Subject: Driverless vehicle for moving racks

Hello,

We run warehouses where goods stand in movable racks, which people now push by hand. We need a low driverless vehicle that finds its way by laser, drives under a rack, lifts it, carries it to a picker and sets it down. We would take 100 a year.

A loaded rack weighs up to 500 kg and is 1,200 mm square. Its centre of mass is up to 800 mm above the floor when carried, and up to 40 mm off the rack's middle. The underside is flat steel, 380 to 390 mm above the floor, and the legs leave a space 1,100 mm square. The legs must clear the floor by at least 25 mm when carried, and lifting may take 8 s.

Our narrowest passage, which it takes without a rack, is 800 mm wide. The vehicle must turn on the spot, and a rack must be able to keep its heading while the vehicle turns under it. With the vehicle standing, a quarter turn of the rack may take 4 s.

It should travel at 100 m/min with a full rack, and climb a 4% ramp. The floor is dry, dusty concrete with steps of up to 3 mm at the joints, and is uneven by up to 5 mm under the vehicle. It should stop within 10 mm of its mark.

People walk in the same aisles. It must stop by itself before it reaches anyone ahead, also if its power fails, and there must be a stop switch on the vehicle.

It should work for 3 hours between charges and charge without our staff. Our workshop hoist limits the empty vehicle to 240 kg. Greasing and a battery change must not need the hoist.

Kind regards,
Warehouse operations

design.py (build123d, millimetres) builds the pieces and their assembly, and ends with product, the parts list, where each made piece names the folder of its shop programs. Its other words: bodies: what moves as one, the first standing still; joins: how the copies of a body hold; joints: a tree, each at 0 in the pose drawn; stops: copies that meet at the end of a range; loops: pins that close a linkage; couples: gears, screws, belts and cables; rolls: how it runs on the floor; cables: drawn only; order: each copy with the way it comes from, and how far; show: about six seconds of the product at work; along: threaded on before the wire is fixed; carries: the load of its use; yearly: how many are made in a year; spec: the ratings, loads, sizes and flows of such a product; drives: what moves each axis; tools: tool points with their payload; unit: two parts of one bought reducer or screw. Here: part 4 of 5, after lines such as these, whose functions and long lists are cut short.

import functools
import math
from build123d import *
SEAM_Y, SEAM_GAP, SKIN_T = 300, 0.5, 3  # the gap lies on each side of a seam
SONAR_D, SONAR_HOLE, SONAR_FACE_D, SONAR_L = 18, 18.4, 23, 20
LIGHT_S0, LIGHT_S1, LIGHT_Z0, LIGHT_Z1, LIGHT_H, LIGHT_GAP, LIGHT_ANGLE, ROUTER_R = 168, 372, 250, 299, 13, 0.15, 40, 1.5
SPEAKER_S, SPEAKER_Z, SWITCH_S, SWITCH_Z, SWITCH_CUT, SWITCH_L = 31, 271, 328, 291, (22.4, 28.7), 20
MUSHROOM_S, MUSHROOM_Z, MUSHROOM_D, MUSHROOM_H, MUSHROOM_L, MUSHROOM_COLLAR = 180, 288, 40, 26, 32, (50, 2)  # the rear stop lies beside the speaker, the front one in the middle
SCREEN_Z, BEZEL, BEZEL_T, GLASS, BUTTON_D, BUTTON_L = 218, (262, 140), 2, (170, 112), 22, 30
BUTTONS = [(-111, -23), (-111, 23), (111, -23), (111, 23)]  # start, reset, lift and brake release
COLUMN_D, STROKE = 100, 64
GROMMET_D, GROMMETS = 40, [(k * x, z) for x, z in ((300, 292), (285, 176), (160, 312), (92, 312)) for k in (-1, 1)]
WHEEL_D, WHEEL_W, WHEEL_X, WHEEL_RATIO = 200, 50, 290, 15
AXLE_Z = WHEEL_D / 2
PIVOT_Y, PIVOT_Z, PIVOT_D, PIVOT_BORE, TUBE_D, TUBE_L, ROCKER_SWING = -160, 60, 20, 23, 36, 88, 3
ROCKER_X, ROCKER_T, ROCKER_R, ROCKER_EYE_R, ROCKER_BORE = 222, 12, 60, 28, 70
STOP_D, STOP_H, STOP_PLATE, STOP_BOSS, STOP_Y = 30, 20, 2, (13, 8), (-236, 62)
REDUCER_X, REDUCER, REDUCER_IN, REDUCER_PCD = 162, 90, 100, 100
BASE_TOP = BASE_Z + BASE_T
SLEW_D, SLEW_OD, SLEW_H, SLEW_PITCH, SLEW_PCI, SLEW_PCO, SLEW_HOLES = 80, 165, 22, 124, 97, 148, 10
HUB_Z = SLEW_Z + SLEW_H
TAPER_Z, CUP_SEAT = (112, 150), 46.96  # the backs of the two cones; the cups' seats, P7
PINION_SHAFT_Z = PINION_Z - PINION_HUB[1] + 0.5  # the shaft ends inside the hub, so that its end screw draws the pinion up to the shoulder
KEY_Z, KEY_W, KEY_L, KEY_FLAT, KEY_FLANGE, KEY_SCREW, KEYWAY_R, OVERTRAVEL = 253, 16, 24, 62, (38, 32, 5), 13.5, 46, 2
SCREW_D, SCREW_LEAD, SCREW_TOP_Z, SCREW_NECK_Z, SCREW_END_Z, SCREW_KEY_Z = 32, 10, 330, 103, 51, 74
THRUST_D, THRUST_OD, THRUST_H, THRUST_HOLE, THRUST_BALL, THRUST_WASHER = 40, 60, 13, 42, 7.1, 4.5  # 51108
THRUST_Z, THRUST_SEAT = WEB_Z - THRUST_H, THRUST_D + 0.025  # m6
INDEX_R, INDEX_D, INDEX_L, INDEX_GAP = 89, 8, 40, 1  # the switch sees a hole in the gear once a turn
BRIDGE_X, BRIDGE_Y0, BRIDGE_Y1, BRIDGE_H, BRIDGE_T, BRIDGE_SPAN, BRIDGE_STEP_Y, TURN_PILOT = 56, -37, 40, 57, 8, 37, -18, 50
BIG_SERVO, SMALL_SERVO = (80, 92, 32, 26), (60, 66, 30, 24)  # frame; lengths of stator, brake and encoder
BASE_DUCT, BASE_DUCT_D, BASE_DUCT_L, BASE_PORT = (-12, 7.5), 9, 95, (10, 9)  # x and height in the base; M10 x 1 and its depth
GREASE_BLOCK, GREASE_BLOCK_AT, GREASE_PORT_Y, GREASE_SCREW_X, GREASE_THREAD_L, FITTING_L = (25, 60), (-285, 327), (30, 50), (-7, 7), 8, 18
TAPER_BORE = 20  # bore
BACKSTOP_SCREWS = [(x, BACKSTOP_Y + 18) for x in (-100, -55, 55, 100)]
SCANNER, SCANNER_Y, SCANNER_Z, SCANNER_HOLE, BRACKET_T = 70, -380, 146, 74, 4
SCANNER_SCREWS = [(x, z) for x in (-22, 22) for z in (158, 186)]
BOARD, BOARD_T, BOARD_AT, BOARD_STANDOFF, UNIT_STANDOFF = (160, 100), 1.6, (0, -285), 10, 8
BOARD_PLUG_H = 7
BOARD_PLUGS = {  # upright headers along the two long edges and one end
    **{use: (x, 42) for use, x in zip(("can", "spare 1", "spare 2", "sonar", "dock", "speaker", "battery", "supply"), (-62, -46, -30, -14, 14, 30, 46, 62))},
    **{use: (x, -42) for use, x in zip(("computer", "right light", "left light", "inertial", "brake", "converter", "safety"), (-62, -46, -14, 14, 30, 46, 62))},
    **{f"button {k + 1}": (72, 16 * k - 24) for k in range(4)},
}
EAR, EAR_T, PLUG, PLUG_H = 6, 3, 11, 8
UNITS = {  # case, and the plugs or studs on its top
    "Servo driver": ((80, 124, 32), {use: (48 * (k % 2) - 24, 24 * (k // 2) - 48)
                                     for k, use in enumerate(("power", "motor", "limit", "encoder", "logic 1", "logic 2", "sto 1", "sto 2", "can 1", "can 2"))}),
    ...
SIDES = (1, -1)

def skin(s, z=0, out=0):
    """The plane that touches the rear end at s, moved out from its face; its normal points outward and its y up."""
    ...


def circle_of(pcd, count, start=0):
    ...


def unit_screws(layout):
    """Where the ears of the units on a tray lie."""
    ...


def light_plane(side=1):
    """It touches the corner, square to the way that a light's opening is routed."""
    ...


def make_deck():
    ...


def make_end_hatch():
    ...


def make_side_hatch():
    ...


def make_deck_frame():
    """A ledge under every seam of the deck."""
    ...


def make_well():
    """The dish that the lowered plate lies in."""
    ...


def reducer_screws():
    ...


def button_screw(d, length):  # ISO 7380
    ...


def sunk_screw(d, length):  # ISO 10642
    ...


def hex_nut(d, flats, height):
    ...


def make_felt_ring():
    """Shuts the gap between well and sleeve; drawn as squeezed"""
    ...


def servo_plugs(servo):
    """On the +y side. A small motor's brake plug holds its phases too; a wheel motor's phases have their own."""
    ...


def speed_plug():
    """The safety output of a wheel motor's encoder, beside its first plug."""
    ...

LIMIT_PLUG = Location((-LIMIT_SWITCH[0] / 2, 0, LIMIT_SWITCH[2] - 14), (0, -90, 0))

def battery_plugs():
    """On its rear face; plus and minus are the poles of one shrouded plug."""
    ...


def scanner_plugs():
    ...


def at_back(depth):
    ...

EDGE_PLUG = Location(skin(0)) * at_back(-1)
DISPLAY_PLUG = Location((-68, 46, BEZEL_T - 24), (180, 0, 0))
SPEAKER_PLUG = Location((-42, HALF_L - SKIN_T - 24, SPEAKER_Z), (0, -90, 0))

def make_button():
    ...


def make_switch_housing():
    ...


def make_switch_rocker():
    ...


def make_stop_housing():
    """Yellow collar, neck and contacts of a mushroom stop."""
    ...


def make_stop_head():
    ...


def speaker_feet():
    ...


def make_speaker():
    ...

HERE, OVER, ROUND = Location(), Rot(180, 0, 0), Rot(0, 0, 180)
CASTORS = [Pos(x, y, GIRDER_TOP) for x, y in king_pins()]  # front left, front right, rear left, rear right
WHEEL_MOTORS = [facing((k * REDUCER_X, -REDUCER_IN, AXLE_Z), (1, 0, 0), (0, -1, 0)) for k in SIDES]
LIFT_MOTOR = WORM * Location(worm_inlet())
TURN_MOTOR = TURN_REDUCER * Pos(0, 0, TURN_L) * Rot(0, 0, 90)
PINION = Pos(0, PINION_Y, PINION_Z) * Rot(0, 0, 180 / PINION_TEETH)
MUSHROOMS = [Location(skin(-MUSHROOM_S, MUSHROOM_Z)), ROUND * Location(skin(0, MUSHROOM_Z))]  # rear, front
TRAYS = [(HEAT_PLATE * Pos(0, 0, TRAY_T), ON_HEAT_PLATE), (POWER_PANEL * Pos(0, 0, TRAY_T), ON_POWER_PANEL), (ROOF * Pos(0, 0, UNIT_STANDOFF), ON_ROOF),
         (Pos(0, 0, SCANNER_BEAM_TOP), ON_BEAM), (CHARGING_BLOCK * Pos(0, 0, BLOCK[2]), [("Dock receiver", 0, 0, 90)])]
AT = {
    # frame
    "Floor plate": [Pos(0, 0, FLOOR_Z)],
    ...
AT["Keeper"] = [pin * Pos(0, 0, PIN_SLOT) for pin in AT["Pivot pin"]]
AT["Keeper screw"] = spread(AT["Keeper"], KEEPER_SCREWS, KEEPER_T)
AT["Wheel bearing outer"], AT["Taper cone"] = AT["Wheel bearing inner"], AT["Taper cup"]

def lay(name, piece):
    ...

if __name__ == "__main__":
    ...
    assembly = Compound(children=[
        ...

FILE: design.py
        *lay("Display nut", hex_nut(3, 5.5, 2.4)),  # Display nut
        *lay("Button", make_button()),  # Button
        *lay("Button nut", hex_nut(BUTTON_D, 25, 3)),  # Button nut
        *lay("Emergency switch housing", make_stop_housing()),  # Emergency switch housing
        *lay("Emergency switch head", make_stop_head()),  # Emergency switch head
        *lay("Power switch housing", make_switch_housing()),  # Power switch housing
        *lay("Power switch rocker", make_switch_rocker()),  # Power switch rocker
        *lay("Speaker", make_speaker()),  # Speaker
        *lay("Speaker screw", button_screw(4, 8)),  # Speaker screw
        *lay("Deck frame", make_deck_frame()),  # Deck frame
        *lay("Well", make_well()),  # Well
        *lay("Felt ring", make_felt_ring()),  # Felt ring
        *lay("Deck frame screw", sunk_screw(4, 10)),  # Deck frame screw
        *lay("Deck", make_deck()),  # Deck
        *lay("End hatch", make_end_hatch()),  # End hatch
        *lay("Side hatch", make_side_hatch()),  # Side hatch
        *lay("Deck screw", sunk_screw(4, 8)),  # Deck screw
    ])


# ---------------------------------------------------------------- the product

def all_of(*names):
    return [f"{name}-{k + 1}" for name in names for k in range(len(AT[name]))]


def share(k, *names, of=2):
    """The copies that belong to the k-th of several like assemblies, counted from 0."""
    return [copy for name in names for n in [len(AT[name]) // of] for copy in all_of(name)[k * n:(k + 1) * n]]


def place_of(copy):
    name, _, number = copy.rpartition("-")
    return AT[name][int(number) - 1]


def outward(place):
    return [round(v, 4) + 0.0 for v in Plane(place).z_dir]


def put(copies, way=None, travel=60, **more):
    return {"put": [copies] if isinstance(copies, str) else copies, **({"from": list(way), "travel": travel} if way else {}), **more}


def driven(copies, travel=30):
    """Steps for screws, nuts and the like, which come in along their own axes."""
    ways = {}
    for copy in copies:
        ways.setdefault(tuple(outward(place_of(copy))), []).append(copy)
    return [put(group, way, travel) for way, group in ways.items()]


def group(name, steps, way=None, travel=60, **more):
    return [{"group": name, "steps": steps}, put(f"@{name}", way, travel, **more)]


def made(name, material, finish, **more):
    return {name: {"folder": name.lower().replace(" ", "_"), "material": material, "finish": finish, **more}}


def bought(what, material, finish, grams, **more):
    return {"bought": what, "material": material, "finish": finish, "grams": grams, **more}


def thread(male, d, pitch, start, end):
    return {"male": male, "d": d, "pitch": pitch, "from": list(start), "to": list(end)}


def axial(male, d, pitch, z0, z1, points=((0, 0),)):
    return [thread(male, d, pitch, (x, y, z0), (x, y, z1)) for x, y in points]


def servo_pieces(name, what, grams):
    looks = {"stator": ("aluminium", "black paint"), "brake": ("steel", "blackened steel"), "encoder": ("pa6", "black plastic"), "rotor": ("steel", "bright steel")}
    return {f"{name} {part}": bought(what, *look, g) for (part, look), g in zip(looks.items(), grams)}


S235, S355, DC01, C45, STAINLESS, AL5052, AL6061 = "mild steel S235", "structural steel S355", "steel DC01", "steel C45", "stainless steel 304", "aluminium 5052-H32", "aluminium 6061-T6"
YELLOW, BLACK, GLOSS_BLACK, FRAME_BLACK, ZINC = "#f2c80f paint", "#242527 paint", "#0c0e14 paint", "#1b1b1d paint", "zinc steel"
WHEEL_DRIVE = "right-angle planetary reducer 15:1 with servo motor 48 V 750 W 2.4 N m 3000 rpm, spring brake 24 V 3 N m with hand release, 2500-line encoder with a second, sin/cos safety output"
LIFT_DRIVE = "worm reducer 030 50:1 with servo motor 48 V 200 W 0.64 N m 3000 rpm, brake, multi-turn absolute encoder, geared cam limit switch"
TURN_DRIVE = "planetary reducer 25:1 with servo motor 48 V 200 W 0.64 N m 3000 rpm, brake, multi-turn absolute encoder"
CASTOR = "heavy-duty twin-wheel swivel castor, top plate 90 x 70, two 75 x 17 polyurethane wheels, 250 kg"
WHEEL = "polyurethane drive wheel 200 x 50, cast iron centre, keyed bore 30, 500 kg"
SLEWING_RING = "bolted crossed roller bearing 80 x 165 x 22, sealed, static 50.9 kN"
BALL_SCREW = "ball screw and nut 32 x 10, thread 180 long, 47.1 kN, with machined journal and grease bore"
THRUST_BEARING = "single-direction thrust ball bearing 40 x 60 x 13, size 51108, static 63 kN"
RUBBER_STOP = "rubber buffer 30 x 20, bonded to a steel plate that is tapped M8"
MUSHROOM_STOP = "emergency stop switch for a 22 mm hole, short body, red 40 mm mushroom head on a yellow collar, latching, 2 NC positively opening, 24 V"

pieces = {
    **made("Floor plate", S235, FRAME_BLACK), **made("Girder", S235, FRAME_BLACK), **made("Castor beam", S355, FRAME_BLACK), **made("Bulkhead", S235, FRAME_BLACK),
    **made("Side frame", S235, FRAME_BLACK), **made("Top rail", S235, FRAME_BLACK), **made("Pivot lug", S235, FRAME_BLACK), **made("Battery rest", S235, FRAME_BLACK),
    **made("Scanner beam", S235, FRAME_BLACK), **made("Rail bracket", S235, FRAME_BLACK), **made("Tray tab", S235, FRAME_BLACK),
    **made("Floor hatch", AL5052, FRAME_BLACK), **made("Liner shim", AL5052, "aluminium"), **made("Battery stop", S235, ZINC), **made("Contact ferrule", "copper", "nickel"),
    **made("Rocker plate", S355, ZINC), **made("Pivot tube", S355, ZINC), **made("Pivot pin", C45, "ground steel"), **made("Keeper", S235, ZINC),
    **made("Bearing housing", C45, "blackened steel"), **made("Axle", "alloy steel 42CrMo4", "blackened steel"), **made("Bearing spacer", S355, "blackened steel"), **made("Wheel washer", S235, ZINC),
    **made("Castor arm", S355, ZINC), **made("Castor pad", S355, ZINC), **made("Mudguard", AL5052, "aluminium"),
    **made("Screw housing", C45, "blackened steel"), **made("Nut guide", C45, "blackened steel"), **made("Nut carrier", C45, "blackened steel"),
    **made("Lift base", S235, ZINC), **made("Turret hub", C45, "blackened steel"), **made("Turret gear", C45, "blackened steel"), **made("Pinion", "alloy steel 42CrMo4", "blackened steel"),
    **made("Sleeve", S355, "blackened steel"), **made("Lower bush", "phosphor bronze", "bronze"), **made("Upper bush", "phosphor bronze", "bronze"), **made("Guide key", "phosphor bronze", "bronze"),
    **made("Column", C45, "chrome"), **made("Column cap", C45, "chrome"), **made("Lift plate", S235, BLACK), **made("Plate facing", "rubber EPDM", "black rubber"), **made("Motor bridge", AL6061, "aluminium"),
    **made("Guard lid", DC01, ZINC), **made("Guard band", DC01, ZINC),
    **made("Battery tray", S235, ZINC), **made("Battery strap", S235, ZINC), **made("Charging block", "acetal (POM)", "black plastic"), **made("Charging contact", "copper", "nickel"),
    **made("Scanner bracket", S235, ZINC), **made("Heat plate", AL5052, "aluminium"), **made("Power panel", AL5052, "aluminium"), **made("Slot floor", AL5052, FRAME_BLACK), **made("Slot roof", AL5052, FRAME_BLACK),
    **made("Control board", "FR4", "green"),
    **made("Left panel", AL5052, YELLOW), **made("Right panel", AL5052, YELLOW), **made("Front cover", AL5052, YELLOW), **made("Rear cover", "ABS", YELLOW), **made("Nose", "ABS", GLOSS_BLACK),
    **made("Left lens", "resin", "#1e2cff plastic"), **made("Right lens", "resin", "#1e2cff plastic"), **made("Bezel", "acrylic", "black plastic"),
    **made("Side strip", "rubber EPDM", "black rubber"), **made("Corner strip", "rubber EPDM", "black rubber"), **made("Rear strip", "rubber EPDM", "black rubber"),
    **made("Deck frame", S235, FRAME_BLACK), **made("Well", DC01, FRAME_BLACK),
    **made("Deck", AL5052, BLACK), **made("End hatch", AL5052, BLACK), **made("Side hatch", AL5052, BLACK),
    **made("Shield", DC01, ZINC), **made("Grease block", AL6061, "aluminium"), **made("Screw lance", STAINLESS, "stainless steel"), **made("Web lance", STAINLESS, "stainless steel"),

    **{name: {"bought": size} for size, names in {
        "ISO4762 M3x6": ["Board screw"], "ISO4762 M4x10": ["Unit screw", "Battery stop screw"], "ISO4762 M4x12": ["Receiver screw", "Grease block screw"], "ISO4762 M4x16": ["Cap screw"], "ISO4762 M4x20": ["Screw housing screw"],
        "ISO4762 M5x12": ["Keeper screw", "Key screw", "Mudguard screw", "Pinion screw"], "ISO4762 M5x16": ["Turn reducer screw", "Nut guide screw"], "ISO4762 M5x20": ["Hub screw"],
        "ISO4762 M5x25": ["Slewing ring screw"], "ISO4762 M5x40": ["Contact screw"], "ISO4762 M5x50": ["Block screw"],
        "ISO4762 M6x10": ["Scanner foot screw"], "ISO4762 M6x12": ["Strap screw"], "ISO4762 M6x30": ["Base screw", "Sleeve screw"], "ISO4762 M6x35": ["Housing screw"], "ISO4762 M6x65": ["Worm screw"],
        "ISO4762 M6x70": ["Bridge screw"], "ISO4762 M8x16": ["Castor screw"], "ISO4762 M8x20": ["Wheel screw"], "ISO4762 M8x25": ["Ball nut screw", "Arm screw"],
        "ISO7380 M4x8": ["Cover screw", "Tray screw", "Speaker screw"], "ISO7380 M4x10": ["Scanner screw", "Liner screw"],
        "ISO10642 M4x8": ["Floor hatch screw"], "ISO10642 M4x10": ["Battery tray screw", "Deck frame screw"], "ISO10642 M8x12": ["Stop screw"], "ISO10642 M8x20": ["Plate screw"],
        "ISO4035 M6": ["Nipple nut"], "ISO4032 M3": ["Display nut"], "ISO2338 6x20": ["Dowel", "Arm dowel"],
        "CLINCH M4": ["Clinch nut"], "STANDOFF M3x10": ["Standoff"], "STANDOFF M4x8": ["Unit standoff"], "STUD M3x10": ["Display stud"]}.items() for name in names},
    "Deck screw": {"bought": "ISO10642 M4x8", "finish": "blackened steel"},
    "Grommet": bought("rubber grommet for a 40 mm hole, 40 x 32, 3 mm panel", "rubber", "black rubber", 7, flexible=True),
    **{f"{end} edge trim": bought(f"rubber edge trim for 3 mm sheet, cut to {length} mm", "rubber EPDM", "black rubber", g, flexible=True) for end, length, g in (("Front", 544, 12), ("Rear", 344, 8))},
    "Strap pad": bought("self-adhesive EPDM foam pad 40 x 36, 10 thick when free", "EPDM foam", "black rubber", 2),
    "Rubber stop": bought(RUBBER_STOP, "rubber", "black rubber", 14), "Rubber stop plate": bought(RUBBER_STOP, "zinc steel", ZINC, 15, threads=axial(False, 8, 1.25, 0, STOP_BOSS[1])),
    "Felt ring": bought("self-adhesive felt ring 114 x 128, 12 thick when free", "felt", "grey felt", 9),
    "Grease nipple": bought("straight cone grease nipple DIN 71412 A, M6 x 1", "zinc steel", ZINC, 3.1, threads=axial(True, 6, 1, -5.5, 0)),
    "Cap nipple": bought("flush funnel grease nipple DIN 3405, drive-in type for a 6 mm hole", "zinc steel", ZINC, 1.6),
    "Line fitting": bought("straight push-in fitting M6 x 1 for 4 mm grease line", "nickel brass", "nickel", 9, threads=axial(True, 6, 1, -6, 0)),
    "Base fitting": bought("straight push-in fitting M10 x 1 for 4 mm grease line", "nickel brass", "nickel", 14, threads=axial(True, BASE_PORT[0], 1, -6, 0)),
    "Pinion washer": bought("large or penny washer M5, 20 x 1.2, zinc steel", "mild steel", ZINC, 2.75),
    "Thrust shaft washer": bought(THRUST_BEARING, "bearing steel 100Cr6", "ground steel", 76), "Thrust housing washer": bought(THRUST_BEARING, "bearing steel 100Cr6", "ground steel", 42),
    "Carrier circlip": bought("shaft circlip DIN 471 40 x 1.75, groove 37.5 x 1.85", "spring steel", "blackened spring steel", 6, flexible=True),
    "Castor plate": bought(CASTOR, "zinc steel", ZINC, 380), "Castor fork": bought(CASTOR, "zinc steel", ZINC, 420), "Castor wheel": bought(CASTOR, "polyurethane on cast iron", "#b5321e plastic", 250),
    "Pivot bush": bought("flanged composite bush 20 x 23 x 16.5, flange 30", "mild steel strip with sintered bronze and PTFE lining", "tin-plated steel", 16),
    "Wheel bearing inner": bought("ball bearing 6206-2RS, 30 x 62 x 16", "bearing steel", "ground steel", 65), "Wheel bearing outer": bought("ball bearing 6206-2RS, 30 x 62 x 16", "bearing steel", "ground steel", 135),
    "Circlip": bought("bore circlip DIN 472 62 x 2, groove 65 x 2.15", "spring steel", "blackened spring steel", 12, flexible=True),
    **{name: bought(f"parallel key DIN6885 A {size}, steel C45", C45, "bright steel", g) for name, size, g in
       (("Reducer key", "6 x 6 x 32", 9), ("Wheel key", "8 x 7 x 25", 10), ("Screw key", "5 x 5 x 25", 5), ("Pinion key", "5 x 5 x 20", 4))},
    "Wheel hub": bought(WHEEL, "cast iron", "grey paint", 2400), "Tyre": bought(WHEEL, "polyurethane", "#b5321e plastic", 520),
    "Wheel reducer": bought(WHEEL_DRIVE, "aluminium", "aluminium", 3200, threads=axial(False, 6, 1, ROCKER_X - REDUCER_X, REDUCER / 2, reducer_screws())),
    "Wheel reducer output": bought(WHEEL_DRIVE, "steel", "bright steel", 950), **servo_pieces("Wheel motor", WHEEL_DRIVE, (1750, 650, 150, 750)),
    "Slewing ring outer": bought(SLEWING_RING, "bearing steel", "ground steel", 1479),
    "Slewing ring inner": bought(SLEWING_RING, "bearing steel", "ground steel", 1121, threads=axial(False, 5, 0.8, SLEW_H, 0, circle_of(SLEW_PCI, SLEW_HOLES))),
    "Taper cup": bought("taper roller bearing 30204, 20 x 47 x 15.25", "bearing steel 100Cr6", "ground steel", 40),
    "Taper cone": bought("taper roller bearing 30204, 20 x 47 x 15.25", "bearing steel 100Cr6", "ground steel", 80),
    "Lock nut": bought("slotted bearing lock nut DIN 981 KM 4, M20 x 1, self-locking", "steel", "blackened steel", 20, threads=axial(False, TAPER_BORE, 1, 0, 6)),
    "Ball screw": bought(BALL_SCREW, "bearing steel", "bright steel", 1250, threads=axial(True, TAPER_BORE, 1, SCREW_NECK_Z, TAPER_Z[0] + 2)), "Ball nut": bought(BALL_SCREW, "bearing steel", "grey steel", 935),
    "Wiper": bought("rod wiper 100 x 112 x 7, polyurethane lip in a steel case", "rubber", "#2b6ca3 plastic", 25),
    "Worm reducer": bought(LIFT_DRIVE, "aluminium", "#3d6fa5 paint", 950), "Worm reducer output": bought(LIFT_DRIVE, "bronze", "bronze", 330), **servo_pieces("Lift motor", LIFT_DRIVE, (700, 350, 90, 330)),
    "Turn reducer": bought(TURN_DRIVE, "aluminium", "aluminium", 650), **servo_pieces("Turn motor", TURN_DRIVE, (700, 350, 90, 270)),
    "Turn reducer output": bought(TURN_DRIVE, "steel", "bright steel", 300, threads=axial(False, 5, 0.8, PINION_SHAFT_Z - BASE_TOP - BRIDGE_H, PINION_SHAFT_Z - BASE_TOP - BRIDGE_H + 12.5)),
    "Lift switch": bought(LIFT_DRIVE, "pa6", "yellow plastic", 220),
    "Index switch": bought("inductive proximity switch M8 x 1, 2 mm, 24 V PNP", "nickel brass", "nickel", 15, threads=axial(True, INDEX_D, 1, 1, INDEX_L - 5)),
    "Index switch nut": bought("hex lock nut M8x1, 12 across flats, 4 high", "nickel brass", "nickel", 2, threads=axial(False, INDEX_D, 1, 0, 4)),
    "Battery": bought("lithium iron phosphate battery 48 V 60 Ah, 100 A, with protection board, thermistors, rotary isolator switch and two-pole plug", "steel", "#2f5e9e paint", 37000),
    "Servo driver": bought("servo driver 48 V (72 V at most), 25 A, 60 A peak, 24 V logic supply, CAN, safe torque off, brake output, limit and quick-stop inputs", "aluminium", "#30343a paint", 420),
    "Contactor": bought("DC contactor 48 V 100 A, with mirror contact, coil 24 V 4 W with diode", "pa6", "black plastic", 330),
    "Precharge unit": bought("precharge unit 72 V 100 A: 22 ohm resistor, bypassed by its own relay once the load is charged", "pa6", "grey plastic", 260),
    "Brake chopper": bought("brake chopper for 48 V, switching at 60 V, with 2 ohm resistor, 1.8 kJ a stop", "aluminium", "aluminium", 450),
    "Charge diode": bought("ideal diode module 100 V 50 A", "aluminium", "#30343a paint", 90),
    "Fuse holder": bought("fuse holder with strip fuse 63 A 80 V", "pa6", "#c8541e plastic", 90),
    "Converter": bought("DC converter 36 to 72 V in, set to 12 or 24 V out, 150 W, short-circuit proof, remote on", "aluminium", "aluminium", 380),
    "Bus block": bought("two-pole distribution block 100 A 72 V, six ways with blade fuses", "pa6", "grey plastic", 180),
    "Safety controller": bought("programmable safety controller 24 V 6 W, PL d, with safe speed and direction from two sin/cos encoders, two-channel inputs, "
                                "pulse-tested two-pole outputs 2 A with delay, contactor feedback, and a service socket in its side", "pa6", "yellow plastic", 560),
    "Computer": bought("industrial computer 12 V 20 W, cooled by its finned case", "aluminium", "#30343a paint", 1100),
    "Radio": bought("wireless network client 2.4 and 5 GHz, 12 V 3 W over its network cable", "abs", "white plastic", 110),
    "Sonar controller": bought("six-channel range sensor controller 24 V 2 W, RS-485", "abs", "black plastic", 110),
    "Inertial sensor": bought("inertial sensor module 5 V, serial", "aluminium", "#c0281e paint", 45),
    "Dock receiver": bought("infrared docking receiver 5 V", "abs", "#3a1214 plastic", 60),
    "Scanner": bought("safety laser scanner 270 deg, PL d, protective field 4 m, eight field sets chosen by two-channel inputs, two OSSD outputs, range data to 30 m over Ethernet, 24 V 8 W, metal back plate", "pc", "black plastic", 370,
                      threads=[thread(False, 4, 0.7, (x, SCANNER / 2, z - SCANNER_Z), (x, SCANNER / 2 - 8, z - SCANNER_Z)) for x, z in SCANNER_SCREWS]),
    "Sonar": bought("round range sensor M18 x 1, 23 mm face, 12 V", "abs", "#3c3c3e plastic", 18, threads=axial(True, SONAR_D, 1, -16, 0)),
    "Sonar nut": bought("hex lock nut M18x1, 24 across flats, 3 high", "pa6", "black plastic", 1, threads=axial(False, SONAR_D, 1, 0, 3)),
    "Safety edge": bought("pressure-sensitive safety edge 41 x 8, self-adhesive, 24 V, 8.2 kohm", "rubber EPDM", "black rubber", 210),
    **{f"{side} light tape": bought("blue LED tape 24 V 2 W in a silicone sleeve, self-adhesive", "silicone", "#1e2cff plastic", 14) for side in ("Left", "Right")},
    "Display": bought("open-frame touch display 7 inch, 12 V 5 W", "glass", "#101c48 plastic", 480),
    "Button": bought("stainless push button switch for a 22 mm hole, 1 NO, 24 V 5 A", "stainless steel 304", "stainless steel", 34, threads=axial(True, BUTTON_D, 1, 0, -16)),
    "Button nut": bought("hex lock nut M22x1, 25 across flats, 3 high", "nickel brass", "nickel", 5, threads=axial(False, BUTTON_D, 1, 0, 3)),
    **{f"Power switch {part}": bought("green rocker switch for power, 31 x 25, latching, 2-pole, 24 V 16 A", "pa66", finish, g)
       for part, finish, g in (("housing", "black plastic", 11), ("rocker", "green plastic", 4))},
    "Emergency switch housing": bought(MUSHROOM_STOP, "pa66", "yellow plastic", 50, threads=axial(True, BUTTON_D, 1, 0, -16)),
    "Emergency switch head": bought(MUSHROOM_STOP, "pa66", "red plastic", 20),
    "Speaker": bought("voice module with loudspeaker 24 V 5 W, brass inserts", "abs", "black plastic", 170, threads=[thread(False, 4, 0.7, foot.origin, foot.offset(-8).origin) for foot in speaker_feet()]),
}

HANDS = ("left", "right")
CORNERS = ("front left", "front right", "rear left", "rear right")
ROLLERS = [(corner, f"{corner} roller {twin}") for corner in CORNERS for twin in "ab"]
WHEEL_MOTOR = ("Wheel reducer", "Wheel motor stator", "Wheel motor brake", "Wheel motor encoder")
WHEEL_GEAR_MOTOR = (*WHEEL_MOTOR, "Wheel reducer output", "Wheel motor rotor")
LIFT_GEAR_MOTOR = all_of("Worm reducer", "Worm reducer output", "Lift switch", *(f"Lift motor {part}" for part in ("stator", "brake", "encoder", "rotor")))
TURN_GEAR_MOTOR = all_of("Turn reducer", "Turn reducer output", *(f"Turn motor {part}" for part in ("stator", "brake", "encoder", "rotor")))
X, Y, Z = [1, 0, 0], [0, 1, 0], [0, 0, 1]
ABOVE, BELOW, AHEAD, BEHIND = Z, [0, 0, -1], [0, -1, 0], Y

bodies = {
    "chassis": ["Floor plate-1"],
    **{f"{hand} rocker": share(k, "Rocker plate", "Pivot tube", "Pivot bush", "Bearing housing", "Housing screw", "Wheel bearing outer", "Bearing spacer", "Circlip", *WHEEL_MOTOR,
                               "Castor arm", "Castor pad", "Arm screw", "Arm dowel", "Mudguard", "Mudguard screw") + share(k, "Castor plate", "Castor screw", of=4) for k, hand in enumerate(HANDS)},
    **{f"{hand} wheel": share(k, "Axle", "Wheel bearing inner", "Reducer key", "Wheel key", "Wheel hub", "Tyre", "Wheel washer", "Wheel screw", "Wheel reducer output") for k, hand in enumerate(HANDS)},
    **{f"{hand} rotor": share(k, "Wheel motor rotor") for k, hand in enumerate(HANDS)},
    "turret": all_of("Turret hub", "Slewing ring inner", "Hub screw", "Turret gear", "Sleeve", "Sleeve screw", "Lower bush", "Upper bush", "Wiper", "Guide key", "Key screw"),
    "column": all_of("Column", "Thrust housing washer", "Column cap", "Cap screw", "Cap nipple", "Screw lance", "Web lance", "Lift plate", "Plate facing", "Plate screw"),
    "nut": all_of("Ball nut", "Ball nut screw", "Nut carrier", "Carrier circlip", "Thrust shaft washer"),
    "screw": all_of("Ball screw", "Taper cone", "Lock nut", "Screw key", "Worm reducer output"),
    "lift rotor": ["Lift motor rotor-1"],
    "pinion": all_of("Pinion", "Turn reducer output", "Pinion key", "Pinion washer", "Pinion screw"),
    "turn rotor": ["Turn motor rotor-1"],
    **{f"{corner} fork": [f"Castor fork-{k + 1}"] for k, corner in enumerate(CORNERS)},
    **{roller: [f"Castor wheel-{k + 1}"] for k, (_, roller) in enumerate(ROLLERS)},
}


def hinge(name, on, moves, at, axis, **more):
    return {"name": name, "type": "hinge", "on": on, "moves": moves, "at": list(at), "axis": axis, **more}


joints = [
    *[joint for k, (side, hand) in enumerate(zip(SIDES, HANDS)) for joint in (
        hinge(f"{hand} rocker", "chassis", f"{hand} rocker", (side * (ROCKER_X + TUBE_L / 2), PIVOT_Y, PIVOT_Z), X, range=[-ROCKER_SWING, ROCKER_SWING]),
        hinge(f"{hand} wheel", f"{hand} rocker", f"{hand} wheel", (side * WHEEL_X, 0, AXLE_Z), X),
        hinge(f"{hand} rotor", f"{hand} rocker", f"{hand} rotor", WHEEL_MOTORS[k].position, Y))],
    hinge("plate turn", "chassis", "turret", (0, 0, HUB_Z), Z),
    {"name": "lift", "type": "slide", "on": "turret", "moves": "column", "at": [0, 0, KEY_Z], "axis": Z, "range": [-OVERTRAVEL, STROKE + OVERTRAVEL]},
    hinge("thrust bearing", "column", "nut", (0, 0, THRUST_Z + THRUST_H / 2), Z),
    hinge("lift screw", "chassis", "screw", (0, 0, HUB_Z), Z),
    hinge("lift rotor", "chassis", "lift rotor", LIFT_MOTOR.position, Y),
    hinge("pinion", "chassis", "pinion", PINION.position, Z),
    hinge("turn rotor", "chassis", "turn rotor", TURN_MOTOR.position, Z),
    *[hinge(f"{corner} swivel", f"{HANDS[k]} rocker" if k < 2 else "chassis", f"{corner} fork", CASTORS[k].position, Z) for k, corner in enumerate(CORNERS)],
    *[hinge(roller, f"{corner} fork", roller, place.position, X) for (corner, roller), place in zip(ROLLERS, AT["Castor wheel"])],
]


def joined(how, *pairs):
    return [[a, b, how] for firsts, seconds in pairs for a in firsts for b in seconds]


def in_pairs(how, first, second):
    """Each copy of the first piece with its own copy of the second."""
    return [[a, b, how] for k, b in enumerate(all_of(second)) for a in share(k, first, of=len(AT[second]))]


BATTERY_TRAY_NUTS = all_of("Clinch nut")[-len(BACKSTOP_SCREWS):]
HEAT_PLATE_NUTS, POWER_PANEL_NUTS = ([nut for nut in all_of("Clinch nut") if nut not in BATTERY_TRAY_NUTS and side * place_of(nut).position.X > 0] for side in (-1, 1))
joins = [
    # MIG fillet welds; the well and the guard are TIG stitched
    *joined("weld", (all_of("Girder", "Bulkhead", "Side frame", "Pivot lug"), ["Floor plate-1"]), (["Castor beam-1"], all_of("Girder", "Side frame")), (all_of("Battery rest", "Scanner beam"), all_of("Girder")),
            (all_of("Bulkhead"), all_of("Girder", "Side frame")), (all_of("Pivot lug"), ["Bulkhead-1"]), (["Top rail-1"], ["Bulkhead-1", "Top rail-2"]), (["Top rail-2"], ["Bulkhead-2"]),
            (all_of("Rail bracket")[::2], ["Top rail-2"]), (all_of("Rail bracket")[1::2], ["Top rail-1"]),
            *[([tab], [f"Bulkhead-{1 + (place_of(tab).position.Y > 0)}"]) for tab in all_of("Tray tab")], (["Well-1"], ["Deck frame-1"]), (all_of("Guard band", "Shield"), ["Guard lid-1"])),
    *in_pairs("weld", "Rail bracket", "Side frame"), *in_pairs("weld", "Pivot tube", "Rocker plate"), *in_pairs("weld", "Castor pad", "Castor arm"), *in_pairs("press", "Arm dowel", "Rocker plate"),
    *in_pairs("press", "Pivot bush", "Pivot tube"), *in_pairs("press", "Wheel bearing inner", "Axle"), *in_pairs("snap", "Circlip", "Bearing housing"),
    *joined("press", (all_of("Taper cup"), ["Screw housing-1"]), (["Thrust shaft washer-1"], ["Nut carrier-1"]), (all_of("Taper cone"), ["Ball screw-1"]), (all_of("Lower bush", "Upper bush", "Wiper"), ["Sleeve-1"]), (all_of("Dowel"), ["Lift base-1"]),
            (HEAT_PLATE_NUTS, ["Heat plate-1"]), (POWER_PANEL_NUTS, ["Power panel-1"]), (BATTERY_TRAY_NUTS, ["Battery tray-1"]),
            (all_of("Standoff", "Unit standoff"), ["Slot roof-1"]), (all_of("Display stud"), ["Left panel-1"]), (all_of("Cap nipple"), ["Column cap-1"])),
    *joined("snap", (all_of("Grommet")[:len(GROMMETS)] + ["Front edge trim-1"], ["Bulkhead-1"]), (all_of("Grommet")[len(GROMMETS):] + ["Rear edge trim-1"], ["Bulkhead-2"]),
            (all_of("Power switch housing"), ["Rear cover-1"]), (["Carrier circlip-1"], ["Nut carrier-1"])),
    # acrylic foam tape under rubber, pads and light tapes; the lenses are cemented in
    *joined("glue", (["Side strip-1"], ["Left panel-1"]), (["Side strip-2"], ["Right panel-1"]), (all_of("Corner strip", "Safety edge"), ["Front cover-1"]), (all_of("Rear strip"), ["Rear cover-1"]),
            (all_of("Left lens", "Right lens", "Left light tape", "Right light tape"), ["Nose-1"]), (all_of("Strap pad"), ["Battery strap-1"]), (["Felt ring-1"], ["Well-1"])),
    *in_pairs("glue", "Rubber stop", "Rubber stop plate"),  # bonded by their maker
    *joined("glue", (all_of("Screw lance", "Web lance"), ["Column cap-1"])),  # retaining compound
    *joined("glue", (["Plate facing-1"], ["Lift plate-1"])),  # contact adhesive
]


def drive_steps(k):
    """One wheel drive: built on its rocker, lowered in, and pushed forward through the bulkhead."""
    side, hand = SIDES[k], HANDS[k]
    out, inward, own = [side, 0, 0], [-side, 0, 0], functools.partial(share, k)
    rings = list(zip(own("Wheel bearing inner"), own("Wheel bearing outer")))
    key_way = outward(AT["Wheel key"][k])
    axle = [put(own("Axle")), put(list(rings[0]), inward, 100), put(own("Bearing spacer"), out, 90), put(list(rings[1]), out, 60), put(own("Reducer key"), key_way, 10)]
    rocker = [put(own("Rocker plate")), put(own("Pivot tube"), out, 20), *driven(own("Pivot bush")),
              put(own(*WHEEL_GEAR_MOTOR), inward, 20), put(own("Bearing housing"), out, 20), *driven(own("Housing screw"), 40),
              *group(f"{hand} axle", axle, out, 150), put(own("Circlip"), out, 45), put(own("Wheel key"), key_way, 10)]
    return [*group(f"{hand} drive", rocker, path=[[0, 0, 15], [0, 80, 0], [0, 0, 195], [-25 * side, 0, 0], [0, 0, 150]]),
            put(own("Pivot pin"), out, 150), put(own("Keeper"), path=[[0, 8, 0], [6 * side, 0, 0], [0, 0, 20], [60 * side, 0, 0]]), *driven(own("Keeper screw")),
            put(own("Arm dowel"), out, 20), *group(f"{hand} arm", [put(own("Castor arm")), put(own("Castor pad"), BELOW, 20)], path=[[12 * side, 0, 0], [0, -200, 0]]), *driven(own("Arm screw")),
            put(own("Mudguard"), out, 120), *driven(own("Mudguard screw")),
            put(own("Wheel hub", "Tyre"), out, 100), put(own("Wheel washer"), out, 30), *driven(own("Wheel screw"))]


frame_steps = [
    put("Floor plate-1"), put(all_of("Girder"), ABOVE), put(all_of("Bulkhead"), ABOVE, 120), put(all_of("Pivot lug"), ABOVE), put(all_of("Castor beam", "Scanner beam", "Battery rest", "Tray tab"), ABOVE, 30),
    put("Side frame-1", X), put("Side frame-2", [-1, 0, 0]), put(all_of("Rail bracket"), ABOVE), put("Top rail-1", ABOVE), put("Top rail-2", ABOVE),
]

lift_steps = [
    put("Lift base-1"), put(all_of("Dowel")[:2], BELOW, 20), put(all_of("Dowel")[2:], ABOVE, 20), *driven(["Base fitting-1"], 10),
    put(all_of("Slewing ring outer", "Slewing ring inner"), ABOVE, 20), *driven(all_of("Slewing ring screw")),
    put("Screw housing-1", ABOVE, 40), *driven(all_of("Screw housing screw")), put("Turret hub-1", ABOVE, 40), *driven(all_of("Hub screw")), put(["Taper cup-2", "Taper cone-2"], ABOVE, 30),
    put("Nut guide-1", ABOVE, 20), *driven(all_of("Nut guide screw")),
    *group("column", [put(all_of("Ball screw", "Ball nut")), put("Nut carrier-1", ABOVE, 150), *driven(all_of("Ball nut screw")), put(all_of("Thrust shaft washer", "Thrust housing washer"), ABOVE, 70),
                      put("Column-1", ABOVE, 190), put("Carrier circlip-1", ABOVE, 50)], ABOVE, 200),
    put(["Taper cup-1", "Taper cone-1"], BELOW, 90), put("Lock nut-1", BELOW, 70), put("Screw key-1", X, 10),
    put("Turret gear-1", ABOVE, 200),
    *group("sleeve", [put("Sleeve-1"), put("Lower bush-1", ABOVE, 130), put("Upper bush-1", ABOVE, 40), put("Wiper-1", ABOVE, 20)], ABOVE, 190),
    *driven(all_of("Sleeve screw"), 40), *driven(all_of("Guide key")), *driven(all_of("Key screw")),
    *group("cap", [put("Column cap-1"), *driven(all_of("Cap nipple"), 10), put(all_of("Screw lance", "Web lance"), BELOW, 10)], ABOVE, 100), *driven(all_of("Cap screw")),
    *group("turn drive", [put(TURN_GEAR_MOTOR), *driven(["Pinion key-1"], 8), put("Pinion-1", BELOW, 40), *driven(["Pinion washer-1"], 5), *driven(["Pinion screw-1"], 15),
                          put("Motor bridge-1", BELOW, 60), *driven(all_of("Turn reducer screw"))], ABOVE, 250),
    *group("guard", [put("Guard lid-1"), put("Guard band-1", BELOW, 60), put("Shield-1", ABOVE, 20), put("Line fitting-3", ABOVE, 10), put("Nipple nut-1", BELOW, 10),
                     put("Index switch-1", ABOVE, 20), put("Index switch nut-2", BELOW, 15), put("Index switch nut-1", ABOVE, 40)], ABOVE, 250), *driven(all_of("Bridge screw"), 75),
]
unit_screw = iter(all_of("Unit screw"))
DRIVER_SCREWS, PANEL_SCREWS, ROOF_SCREWS, BEAM_SCREWS = ([next(unit_screw) for _ in unit_screws(layout)] for _, layout in TRAYS[:-1])
FRONT_SONAR, REAR_SONAR = all_of("Sonar")[:4], all_of("Sonar")[4:]


def sonar_steps(sonars):
    return [step for sonar in sonars for way in [outward(place_of(sonar))] for step in (put(sonar, way, 35), put(sonar.replace("Sonar", "Sonar nut"), [-v for v in way], 30))]


def stop_steps(k):
    """A mushroom stop goes in from outside, and its nut on from inside."""
    way = outward(MUSHROOMS[k])
    return [put(share(k, "Emergency switch housing", "Emergency switch head"), way, 45), put(all_of("Button nut")[len(BUTTONS) + k], [-v for v in way], 45)]


def unit_steps(names):
    return [put(list(names), outward(place_of(names[0])), 40)]


order = [
    *frame_steps, put(all_of("Grommet", "Front edge trim", "Rear edge trim"), BEHIND, 8),
    put(all_of("Rubber stop", "Rubber stop plate"), ABOVE, 30), *driven(all_of("Stop screw")), *drive_steps(0), *drive_steps(1),
    *[put(share(k, "Castor plate", "Castor fork", "Castor wheel", of=4), BELOW, 110) for k in range(4)], *driven(all_of("Castor screw")),
    *group("lift", lift_steps, ABOVE, 340), *driven(all_of("Base screw")),
    put(LIFT_GEAR_MOTOR, BELOW, 110), *driven(all_of("Worm screw"), 70), put("Floor hatch-1", BELOW, 20), *driven(all_of("Floor hatch screw")),
    *group("scanner", [put("Scanner bracket-1"), put("Scanner-1", AHEAD, 20), *driven(all_of("Scanner screw"))], AHEAD, 200), *driven(all_of("Scanner foot screw")),
    put(all_of("Sonar controller", "Brake chopper"), ABOVE), *driven(BEAM_SCREWS),
    put("Slot floor-1", path=[[0, 0, 60], [0, -300, 0]]), put(all_of("Liner shim")[:2], AHEAD, 100), *driven(all_of("Liner screw")[:4], 12),
    *group("slot roof", [put("Slot roof-1"), put(all_of("Standoff", "Unit standoff"), BELOW, 12)], path=[[0, 0, 35], [0, -300, 0]]),
    put(all_of("Liner shim")[2:], AHEAD, 100), *driven(all_of("Liner screw")[4:], 12),
    *group("heat plate", [put("Heat plate-1"), *driven(HEAT_PLATE_NUTS, 5), put(all_of("Servo driver"), ABOVE), *driven(DRIVER_SCREWS)], ABOVE, 150),
    *group("power panel", [put("Power panel-1"), *driven(POWER_PANEL_NUTS, 5),
                           put(all_of("Contactor", "Precharge unit", "Charge diode", "Fuse holder", "Converter") + all_of("Bus block")[:2], ABOVE), *driven(PANEL_SCREWS)], ABOVE, 150),
    *driven(all_of("Tray screw"), 12),
    *group("grease block", [put("Grease block-1"), *driven(all_of("Grease nipple") + all_of("Line fitting")[:2], 10)], ABOVE, 60), *driven(all_of("Grease block screw"), 15),
    *group("charging block", [put("Charging block-1"), put(all_of("Charging contact"), BEHIND, 20), *driven(all_of("Contact ferrule"), 40), *driven(all_of("Contact screw"), 45),
                              put("Dock receiver-1", ABOVE, 20), *driven(all_of("Receiver screw"))], BEHIND, 120),
    *driven(all_of("Block screw"), 55),
    *group("battery tray", [put("Battery tray-1"), *driven(BATTERY_TRAY_NUTS, 5)], path=[[0, 0, 10], [0, 300, 0]]), *driven(all_of("Battery tray screw")),
    put(all_of("Computer", "Radio", "Inertial sensor", "Safety controller", "Control board") + ["Bus block-3"], ABOVE, 130), *driven(ROOF_SCREWS + all_of("Board screw")),
    *group("top", [put("Deck frame-1"), put("Well-1", BELOW, 20), put("Felt ring-1", BELOW, 20)], ABOVE), *driven(all_of("Deck frame screw")),
    # battery and covers go on with the top in place, as they come off in service
    put("Battery-1", BEHIND, 300), *group("strap", [put("Battery strap-1"), put(all_of("Strap pad"), BELOW, 20)], path=[[0, 0, 4], [0, 200, 0]]), *driven(all_of("Strap screw")),
    put("Battery stop-1", BEHIND, 100), *driven(all_of("Battery stop screw")),
    *group("left side", [put("Left panel-1"), put(all_of("Display stud"), X, 12), put(["Side strip-1", "Bezel-1"], X, 10), put("Display-1", [-1, 0, 0], 20), *driven(all_of("Display nut"), 12),
                         *driven(all_of("Button"), 45), put(all_of("Button nut")[:len(BUTTONS)], [-1, 0, 0], 40)], X, 80),
    *group("right side", [put("Right panel-1"), put("Side strip-2", [-1, 0, 0], 10)], [-1, 0, 0], 80),
    *group("front", [put("Front cover-1"), *sonar_steps(FRONT_SONAR), put(all_of("Safety edge", "Corner strip"), AHEAD, 80)], AHEAD, 180),
    *group("nose", [put("Nose-1"), *[put(f"{side} lens-1", outward(ROUND * Location(light_plane(k))), 20) for side, k in (("Left", -1), ("Right", 1))],
                    put(all_of("Left light tape", "Right light tape"), BEHIND, 30), *stop_steps(1)], AHEAD, 180),
    *group("rear", [put("Rear cover-1"), *sonar_steps(REAR_SONAR), *stop_steps(0), *unit_steps(all_of("Power switch housing", "Power switch rocker")),
                    put("Speaker-1", AHEAD, 20), *driven(all_of("Speaker screw")), put(all_of("Rear strip"), BEHIND, 80)], BEHIND, 180),
    *driven(all_of("Cover screw")),
    put(all_of("Deck", "End hatch", "Side hatch"), ABOVE), *driven(all_of("Deck screw")),
    *group("plate", [put("Lift plate-1"), put("Plate facing-1", ABOVE, 10)], ABOVE), *driven(all_of("Plate screw")),
]


def tips(plugs):
    return {use: place * Pos(0, 0, PLUG_H) for use, place in plugs.items()}


def angled(place):
    """A plug whose cable leaves it sideways, along its y."""
    return {"": place * Pos(0, PLUG / 2, PLUG_H / 2) * Rot(-90, 0, 0)}


OUTLETS = {  # where a cable leaves each piece, along z
    **{name: tips({use: Pos(x, y, case[2]) for use, (x, y) in plugs.items()}) for name, (case, plugs) in UNITS.items()},
    **{f"{motor} motor {part}": tips({"": place}) for motor, servo in (("Wheel", BIG_SERVO), ("Lift", SMALL_SERVO), ("Turn", SMALL_SERVO)) for part, place in servo_plugs(servo).items()},
    **{f"{side} light tape": {"": Location(skin(k * (LIGHT_S0 + 20), LIGHT_Z0 + 11, -SKIN_T - 3)) * OVER} for side, k in (("Left", -1), ("Right", 1))},
    "Battery": tips(battery_plugs()), "Scanner": tips(scanner_plugs()), "Display": tips({"": DISPLAY_PLUG}), "Speaker": tips({"": SPEAKER_PLUG}),
    "Control board": {use: Pos(x, y, BOARD_T + BOARD_PLUG_H) for use, (x, y) in BOARD_PLUGS.items()},
    "Sonar": angled(at_back(SONAR_L)), "Button": tips({"": at_back(BUTTON_L)}), "Power switch housing": tips({"": at_back(SWITCH_L)}), "Emergency switch housing": angled(at_back(MUSHROOM_L)),
    "Lift switch": tips({"": LIMIT_PLUG}), "Index switch": {"": Pos(0, 0, INDEX_L)}, "Safety edge": tips({"": EDGE_PLUG}), "Contact screw": {"": Pos(0, 0, 5)},
    "Line fitting": {"": Pos(0, 0, FITTING_L)}, "Base fitting": {"": Pos(0, 0, FITTING_L)},
}
OUTLETS["Wheel motor encoder"] |= tips({"speed": speed_plug()})


def outlet(end):
    """Body and plane of a plug, from "copy" or "copy: use"."""
    copy, _, use = end.partition(": ")
    return next((body for body, copies in bodies.items() if copy in copies), "chassis"), Plane(place_of(copy) * OUTLETS[copy.rpartition("-")[0]][use])


def cable(d, colour, start, end, leads, *corners):
    """It leaves both plugs straight for the leads' lengths, and is bent at the corners to four diameters. At a rocker it hangs free round its first two bends."""
    (body, first), (_, last) = outlet(start), outlet(end)
    way = [first.origin, first.offset(leads[0]).origin, *map(Vector, corners), last.offset(leads[1]).origin, last.origin]
    through = [(way[0], first.z_dir)]
    for before, corner, after in zip(way, way[1:], way[2:]):
        into, out = (corner - before).normalized(), (after - corner).normalized()
        reach = 4 * d * math.tan(math.radians(into.get_angle(out)) / 2)
        through += [(corner - into * reach, into), (corner + out * reach, out)]
    through = [spot for spot, ahead in zip(through, through[1:] + [(way[-1], None)]) if (ahead[0] - spot[0]).length > 2] + [(way[-1], -last.z_dir)]
    spots = [[body if k < 3 else "chassis", [round(v, 2) for v in point], [round(v, 4) for v in heading]] for k, (point, heading) in enumerate(through)]
    return {"d": d, "finish": f"{colour} plastic", "through": spots}


# Rails
#   48 V (58 V at most), 47 A rated and 90 A for seconds: battery with its own isolator, 63 A fuse, bus block 2; 10 mm2 cores, red and black.
#   The dock charges it at 30 A through the charge diode, so a flat vehicle charges too, and the plus contact is never live from inside.
#   48 V to the drives: bus block 2, contactors 2 and 1 in series, precharge unit (2.6 A at first, full in 0.7 s), bus block 1.
#   When the battery is full or cut off, the chopper takes the 970 J of a loaded stop at 60 V and 30 A; the drivers bear 72 V.
#   24 V, 5.5 A: converter 1 on a 7.5 A way ahead of the contactors, switched on by the power switch, to bus block 3. It feeds control board (which makes 5 V 1 A and 3.3 V),
#   safety controller (its logic and its outputs on a way each), scanner and, in a chain, the drivers' logic, so that encoders, brakes and CAN stay alive through a stop.
#   12 V, 3 A: converter 2 on a 5 A way, switched on by the board. It feeds the computer; display and radio take theirs from that.
# Motors: orange cables for phases and brakes, green for encoders
#   left wheel: driver 1, and right wheel: driver 3; 19 A, 57 A peak, 2.5 mm2, 25 A ways; each brake, 0.5 A, has its own output of the safety controller,
#   and each encoder a second cable to that controller.
#   plate turn: driver 2, with the index switch; lift: driver 4, with its two limit contacts; 6 A, 18 A peak, 1 mm2, 10 A ways; their brakes hang on their drivers.
#   The drivers are chained on the board's CAN bus (purple), as is the computer; the computer and driver 3 end it.
# Stop circuit (yellow): the safety controller does all of it, without computer or board. The board reads its state, and may ask for a stop but never lift one.
#   It measures speed and direction of both wheels, and chooses the scanner's field by them: 1.7 m ahead up to 100 m/min, 1.0 m up to 1.2 m/s, 0.6 m up to 0.8,
#   0.2 m up to 0.3, and 0.05 m up to 0.1, for creeping up to a station, a wall or the next rack and lifting there. The two shortest pass between a rack's legs.
#   Each holds 0.15 s of delay and the stop ramp, with a margin. Reversing and turning on the spot are outside the fields: over 0.3 m/s they trip an emergency stop.
#   Protective stop, by the scanner's two OSSD outputs: the wheel drivers' quick-stop inputs open, and the motors brake at 1.2 m/s2 into the chopper.
#   At standstill the brakes fall in and all four drivers' torque goes off. The contactors stay in, and the vehicle goes on by itself once the field has been clear for 2 s.
#   Emergency stop, by either mushroom stop, the safety edge or a fault: the same ramp, then both contactors drop too. It latches until button 2 is pressed and let go,
#   with both mirror contacts showing open contactors. If a wheel lags the ramp, torque goes off and the brakes fall in at once.
#   Each brake's output switches both poles and is pulse-tested, so that one welded or shorted path is found and frees nothing; at each start the brakes are tried against the motors.
#   Button 4 is only an input. A fresh press, at standstill with a mushroom stop latched, frees the brakes for pushing, for 30 s and up to 0.3 m/s; a stuck one bars the start.
#   With a flat battery the brakes' hand levers free them.
# Sensors and controls
#   scanner, radio and display: computer (blue). Six range sensors: sonar controller, which shares the board's RS-485 with battery and speaker.
#   buttons 1 and 3, inertial sensor and dock receiver: inputs of the board; lights and the run request: its outputs (grey). There is no fan.
# But for the single cores on studs, a cable holds all the cores of its unit, out and back. Each lead to a cover ends in a plug and lies in a loop of 150 mm behind it.
# The shield keeps all cables off the turret. They are tied at the bulkheads' tie holes, and single cores end in ring lugs; ties and lugs are not drawn, and all plugs and studs have one shape
cables = [
    # battery, dock and drive bus
    cable(6, "red", "Battery-1: plus", "Fuse holder-1: in", (27, 25), (265, 411, 222), (265, 255, 297), (293, 185, 297)),
    cable(6, "red", "Fuse holder-1: out", "Bus block-2: plus 3", (29, 25)),
    cable(6, "red", "Bus block-2: plus 1", "Contactor-2: b", (11, 27), (181, 50, 286), (181, 50, 319)),
    cable(6, "red", "Contactor-2: a", "Contactor-1: a", (27, 27)),
    cable(6, "red", "Contactor-1: b", "Precharge unit-1: in", (27, 43)),
    cable(6, "red", "Precharge unit-1: out", "Bus block-1: plus 1", (28, 14), (170, -125, 301)),
    cable(6, "black", "Battery-1: minus", "Bus block-2: minus 3", (27, 27), (263, 411, 243), (271, 284, 288), (293, 168, 288)),
    cable(6, "black", "Bus block-2: minus 1", "Bus block-1: minus 3", (27, 27)),
    cable(6, "red", "Contact screw-1", "Charge diode-1: in", (221, 27), (85, 176, 287)),
    cable(6, "red", "Charge diode-1: out", "Bus block-2: plus 2", (27, 27)),
    cable(6, "black", "Contact screw-4", "Bus block-2: minus 2", (27, 31), (54, 370, 52), (54, 170, 52), (79, 170, 274)),
    cable(3, "black", "Precharge unit-1: minus", "Bus block-1: minus 1", (17, 19)),
    cable(8, "black", "Bus block-1: way 1", "Servo driver-3: power", (42, 29), (27, -120, 320), (-166, -117, 320)),
    cable(6, "black", "Bus block-1: way 2", "Brake chopper-1: bus", (27, 27), (131, -176, 287), (-54, -176, 181)),
    cable(8, "black", "Bus block-1: way 3", "Servo driver-1: power", (72, 66), (113, -88, 333)),
    cable(6, "black", "Bus block-1: way 5", "Servo driver-2: power", (24, 27), (212, -75, 296), (210, -148, 315), (-90, -163, 299), (-135, -63, 300)),
    cable(6, "black", "Bus block-1: way 6", "Servo driver-4: power", (31, 42), (217, -61, 301), (226, -169, 295), (-186, -150, 334), (-191, -21, 315)),
    # motors, brakes, encoders and their switches
    cable(9, "orange", "Wheel motor stator-1", "Servo driver-1: motor", (61, 65), (75, -145, 209), (75, -128, 332)),
    cable(9, "orange", "Wheel motor stator-2", "Servo driver-3: motor", (53, 39), (-78, -146, 201), (-78, -146, 259), (-168, -138, 306)),
    cable(7, "orange", "Turn motor brake-1", "Servo driver-2: motor", (78, 39)),
    cable(7, "orange", "Lift motor brake-1", "Servo driver-4: motor", (73, 28), (-62, -160, 170), (-62, -149, 289), (-66, -61, 315)),
    cable(4, "orange", "Wheel motor brake-1", "Safety controller-1: left brake", (19, 23), (270, -205, 171), (300, -152, 172), (298, -150, 284), (303, -199, 309)),
    cable(4, "orange", "Wheel motor brake-2", "Safety controller-1: right brake", (46, 36), (-33, -201, 192), (-31, -169, 203), (-26, -163, 258), (-10, -191, 260), (117, -212, 322), (227, -301, 336)),
    cable(5, "green", "Wheel motor encoder-1", "Servo driver-1: encoder", (23, 24), (162, -194, 171), (18, -188, 175), (-69, -170, 291)),
    cable(5, "green", "Wheel motor encoder-2", "Servo driver-3: encoder", (22, 24), (-299, -179, 174), (-299, -125, 291)),
    cable(5, "green", "Turn motor encoder-1", "Servo driver-2: encoder", (10, 26), (-97, 111, 294)),
    cable(5, "green", "Lift motor encoder-1", "Servo driver-4: encoder", (24, 25), (-32, -142, 80), (-89, -71, 276)),
    cable(4, "grey", "Lift switch-1", "Servo driver-4: limit", (10, 20), (-72, 167, 90), (-79, 147, 240), (-111, 73, 278)),
    cable(4, "grey", "Index switch-1", "Servo driver-2: limit", (22, 25), (-60, -100, 255), (-100, -60, 290)),
    # 24 V and 12 V
    cable(5, "black", "Bus block-2: way 1", "Converter-1: in", (21, 25)),
    cable(5, "black", "Bus block-2: way 2", "Converter-2: in", (4, 23), (190, 66, 294)),
    cable(5, "black", "Converter-1: out", "Bus block-3: way 6", (22, 27), (258, -176, 294), (151, -176, 304)),
    cable(5, "black", "Converter-2: out", "Computer-1: supply", (26, 26), (-101, -129, 309), (-101, -187, 309)),
    cable(4, "grey", "Power switch housing-1", "Converter-1: remote", (28, 20), (264, 347, 268), (262, 402, 268), (294, 402, 274), (300, 43, 283)),
    cable(4, "grey", "Control board-1: converter", "Converter-2: remote", (25, 33), (144, -232, 309)),
    cable(4, "black", "Bus block-3: way 1", "Control board-1: supply", (22, 26)),
    cable(4, "black", "Bus block-3: way 2", "Safety controller-1: supply", (37, 25)),
    cable(4, "black", "Bus block-3: way 3", "Safety controller-1: output supply", (37, 22)),
    cable(4, "black", "Bus block-3: way 4", "Scanner-1: supply", (19, 20), (112, -255, 295), (46, -185, 245), (46, -184, 190)),
    cable(4, "black", "Bus block-3: way 5", "Servo driver-1: logic 1", (23, 26), (39, -98, 300)),
    cable(4, "black", "Servo driver-1: logic 2", "Servo driver-2: logic 2", (31, 29), (-123, 44, 298)),
    cable(4, "black", "Servo driver-2: logic 1", "Servo driver-4: logic 1", (19, 19), (-215, 74, 286)),
    cable(4, "black", "Servo driver-4: logic 2", "Servo driver-3: logic 2", (35, 33)),
    # stop circuit
    cable(4, "yellow", "Emergency switch housing-2", "Safety controller-1: front switch", (22, 22), (275, -362, 318)),
    cable(4, "yellow", "Emergency switch housing-1", "Safety controller-1: switch", (40, 24), (-270, 392, 225), (-297, 332, 206), (-268, 195, 211), (-295, 193, 284), (-221, 43, 326), (-117, -133, 342), (82, -165, 322), (88, -209, 318)),
    cable(4, "yellow", "Safety edge-1", "Safety controller-1: edge", (28, 24), (-38, -432, 65), (-39, -439, 173), (61, -437, 169), (64, -183, 180), (63, -186, 255), (131, -268, 322)),
    cable(4, "yellow", "Scanner-1: field", "Safety controller-1: scanner", (19, 32), (57, -180, 185), (58, -189, 253), (150, -293, 335)),
    cable(4, "yellow", "Button-2", "Safety controller-1: reset", (21, 20), (297, -108, 288), (305, -170, 300), (309, -205, 301), (269, -210, 321)),
    cable(4, "yellow", "Scanner-1: select", "Safety controller-1: fields", (18, 40), (-62, -353, 170), (-38, -171, 189), (-38, -202, 248), (-26, -215, 262), (96, -253, 338)),
    cable(4, "green", "Wheel motor encoder-1: speed", "Safety controller-1: left speed", (33, 26), (270, -216, 181), (290, -163, 182), (311, -162, 292), (298, -211, 301)),
    cable(4, "green", "Wheel motor encoder-2: speed", "Safety controller-1: right speed", (43, 29), (-18, -202, 192), (-4, -166, 204), (-4, -170, 245), (4, -202, 262), (105, -233, 327)),
    cable(4, "yellow", "Safety controller-1: left ramp", "Servo driver-1: limit", (25, 27), (174, -194, 316), (168, -170, 311), (-100, -170, 316)),
    cable(4, "yellow", "Safety controller-1: right ramp", "Servo driver-3: limit", (27, 19), (157, -209, 300), (153, -148, 326), (-103, -164, 340), (-243, -123, 336)),
    cable(4, "yellow", "Safety controller-1: coil 1", "Contactor-1: coil and mirror", (20, 26), (155, -200, 316), (152, -191, 318)),
    cable(4, "yellow", "Safety controller-1: coil 2", "Contactor-2: coil and mirror", (20, 31), (161, -199, 321), (159, -170, 326)),
    cable(4, "yellow", "Safety controller-1: sto", "Servo driver-1: sto 1", (21, 35), (170, -196, 310), (162, -164, 334), (-59, -145, 317)),
    cable(4, "yellow", "Servo driver-1: sto 2", "Servo driver-2: sto 2", (19, 19), (-135, 18, 285)),
    cable(4, "yellow", "Servo driver-2: sto 1", "Servo driver-4: sto 1", (19, 19), (-215, 110, 286)),
    cable(4, "yellow", "Servo driver-4: sto 2", "Servo driver-3: sto 2", (25, 25), (-223, 78, 292), (-222, -32, 292)),
    cable(4, "yellow", "Safety controller-1: board", "Control board-1: safety", (24, 34)),
    cable(4, "yellow", "Button-4", "Safety controller-1: release", (19, 25), (294, 165, 299), (330, 151, 295), (335, -111, 296), (310, -163, 299), (312, -233, 294), (296, -281, 325)),
    cable(4, "grey", "Control board-1: brake", "Safety controller-1: run", (40, 26), (151, -335, 322)),
    # data, sensors, buttons and lights
    cable(4, "purple", "Control board-1: can", "Servo driver-1: can 1", (12, 18), (-88, -188, 300), (-149, -90, 287)),
    cable(4, "purple", "Servo driver-1: can 2", "Servo driver-2: can 2", (21, 21), (-106, 37, 279)),
    cable(4, "purple", "Servo driver-2: can 1", "Servo driver-4: can 1", (19, 19), (-215, 122, 286)),
    cable(4, "purple", "Servo driver-4: can 2", "Servo driver-3: can 2", (32, 28), (-209, 63, 296)),
    cable(4, "purple", "Control board-1: computer", "Computer-1: can", (14, 21), (-172, -267, 311)),
    cable(5, "blue", "Scanner-1: lan", "Computer-1: scanner", (23, 23), (-66, -359, 193), (-64, -169, 184), (-77, -173, 320)),
    cable(5, "blue", "Radio-1: lan", "Computer-1: radio", (68, 42)),
    cable(5, "blue", "Display-1", "Computer-1: display", (42, 33), (276, -20, 269), (276, -20, 341), (277, -173, 341), (-163, -174, 321)),
    cable(4, "grey", "Sonar-1", "Sonar controller-1: p1", (21, 57), (223, -417, 131), (223, -417, 195), (223, -308, 195)),
    cable(4, "grey", "Sonar-2", "Sonar controller-1: p3", (32, 59), (112, -436, 121), (112, -436, 197)),
    cable(4, "grey", "Sonar-3", "Sonar controller-1: p0", (12, 19), (-83, -439, 97), (58, -439, 97), (58, -439, 157)),
    cable(4, "grey", "Sonar-4", "Sonar controller-1: p2", (31, 33), (-221, -417, 112), (-215, -416, 193), (-166, -417, 188), (-165, -285, 193)),
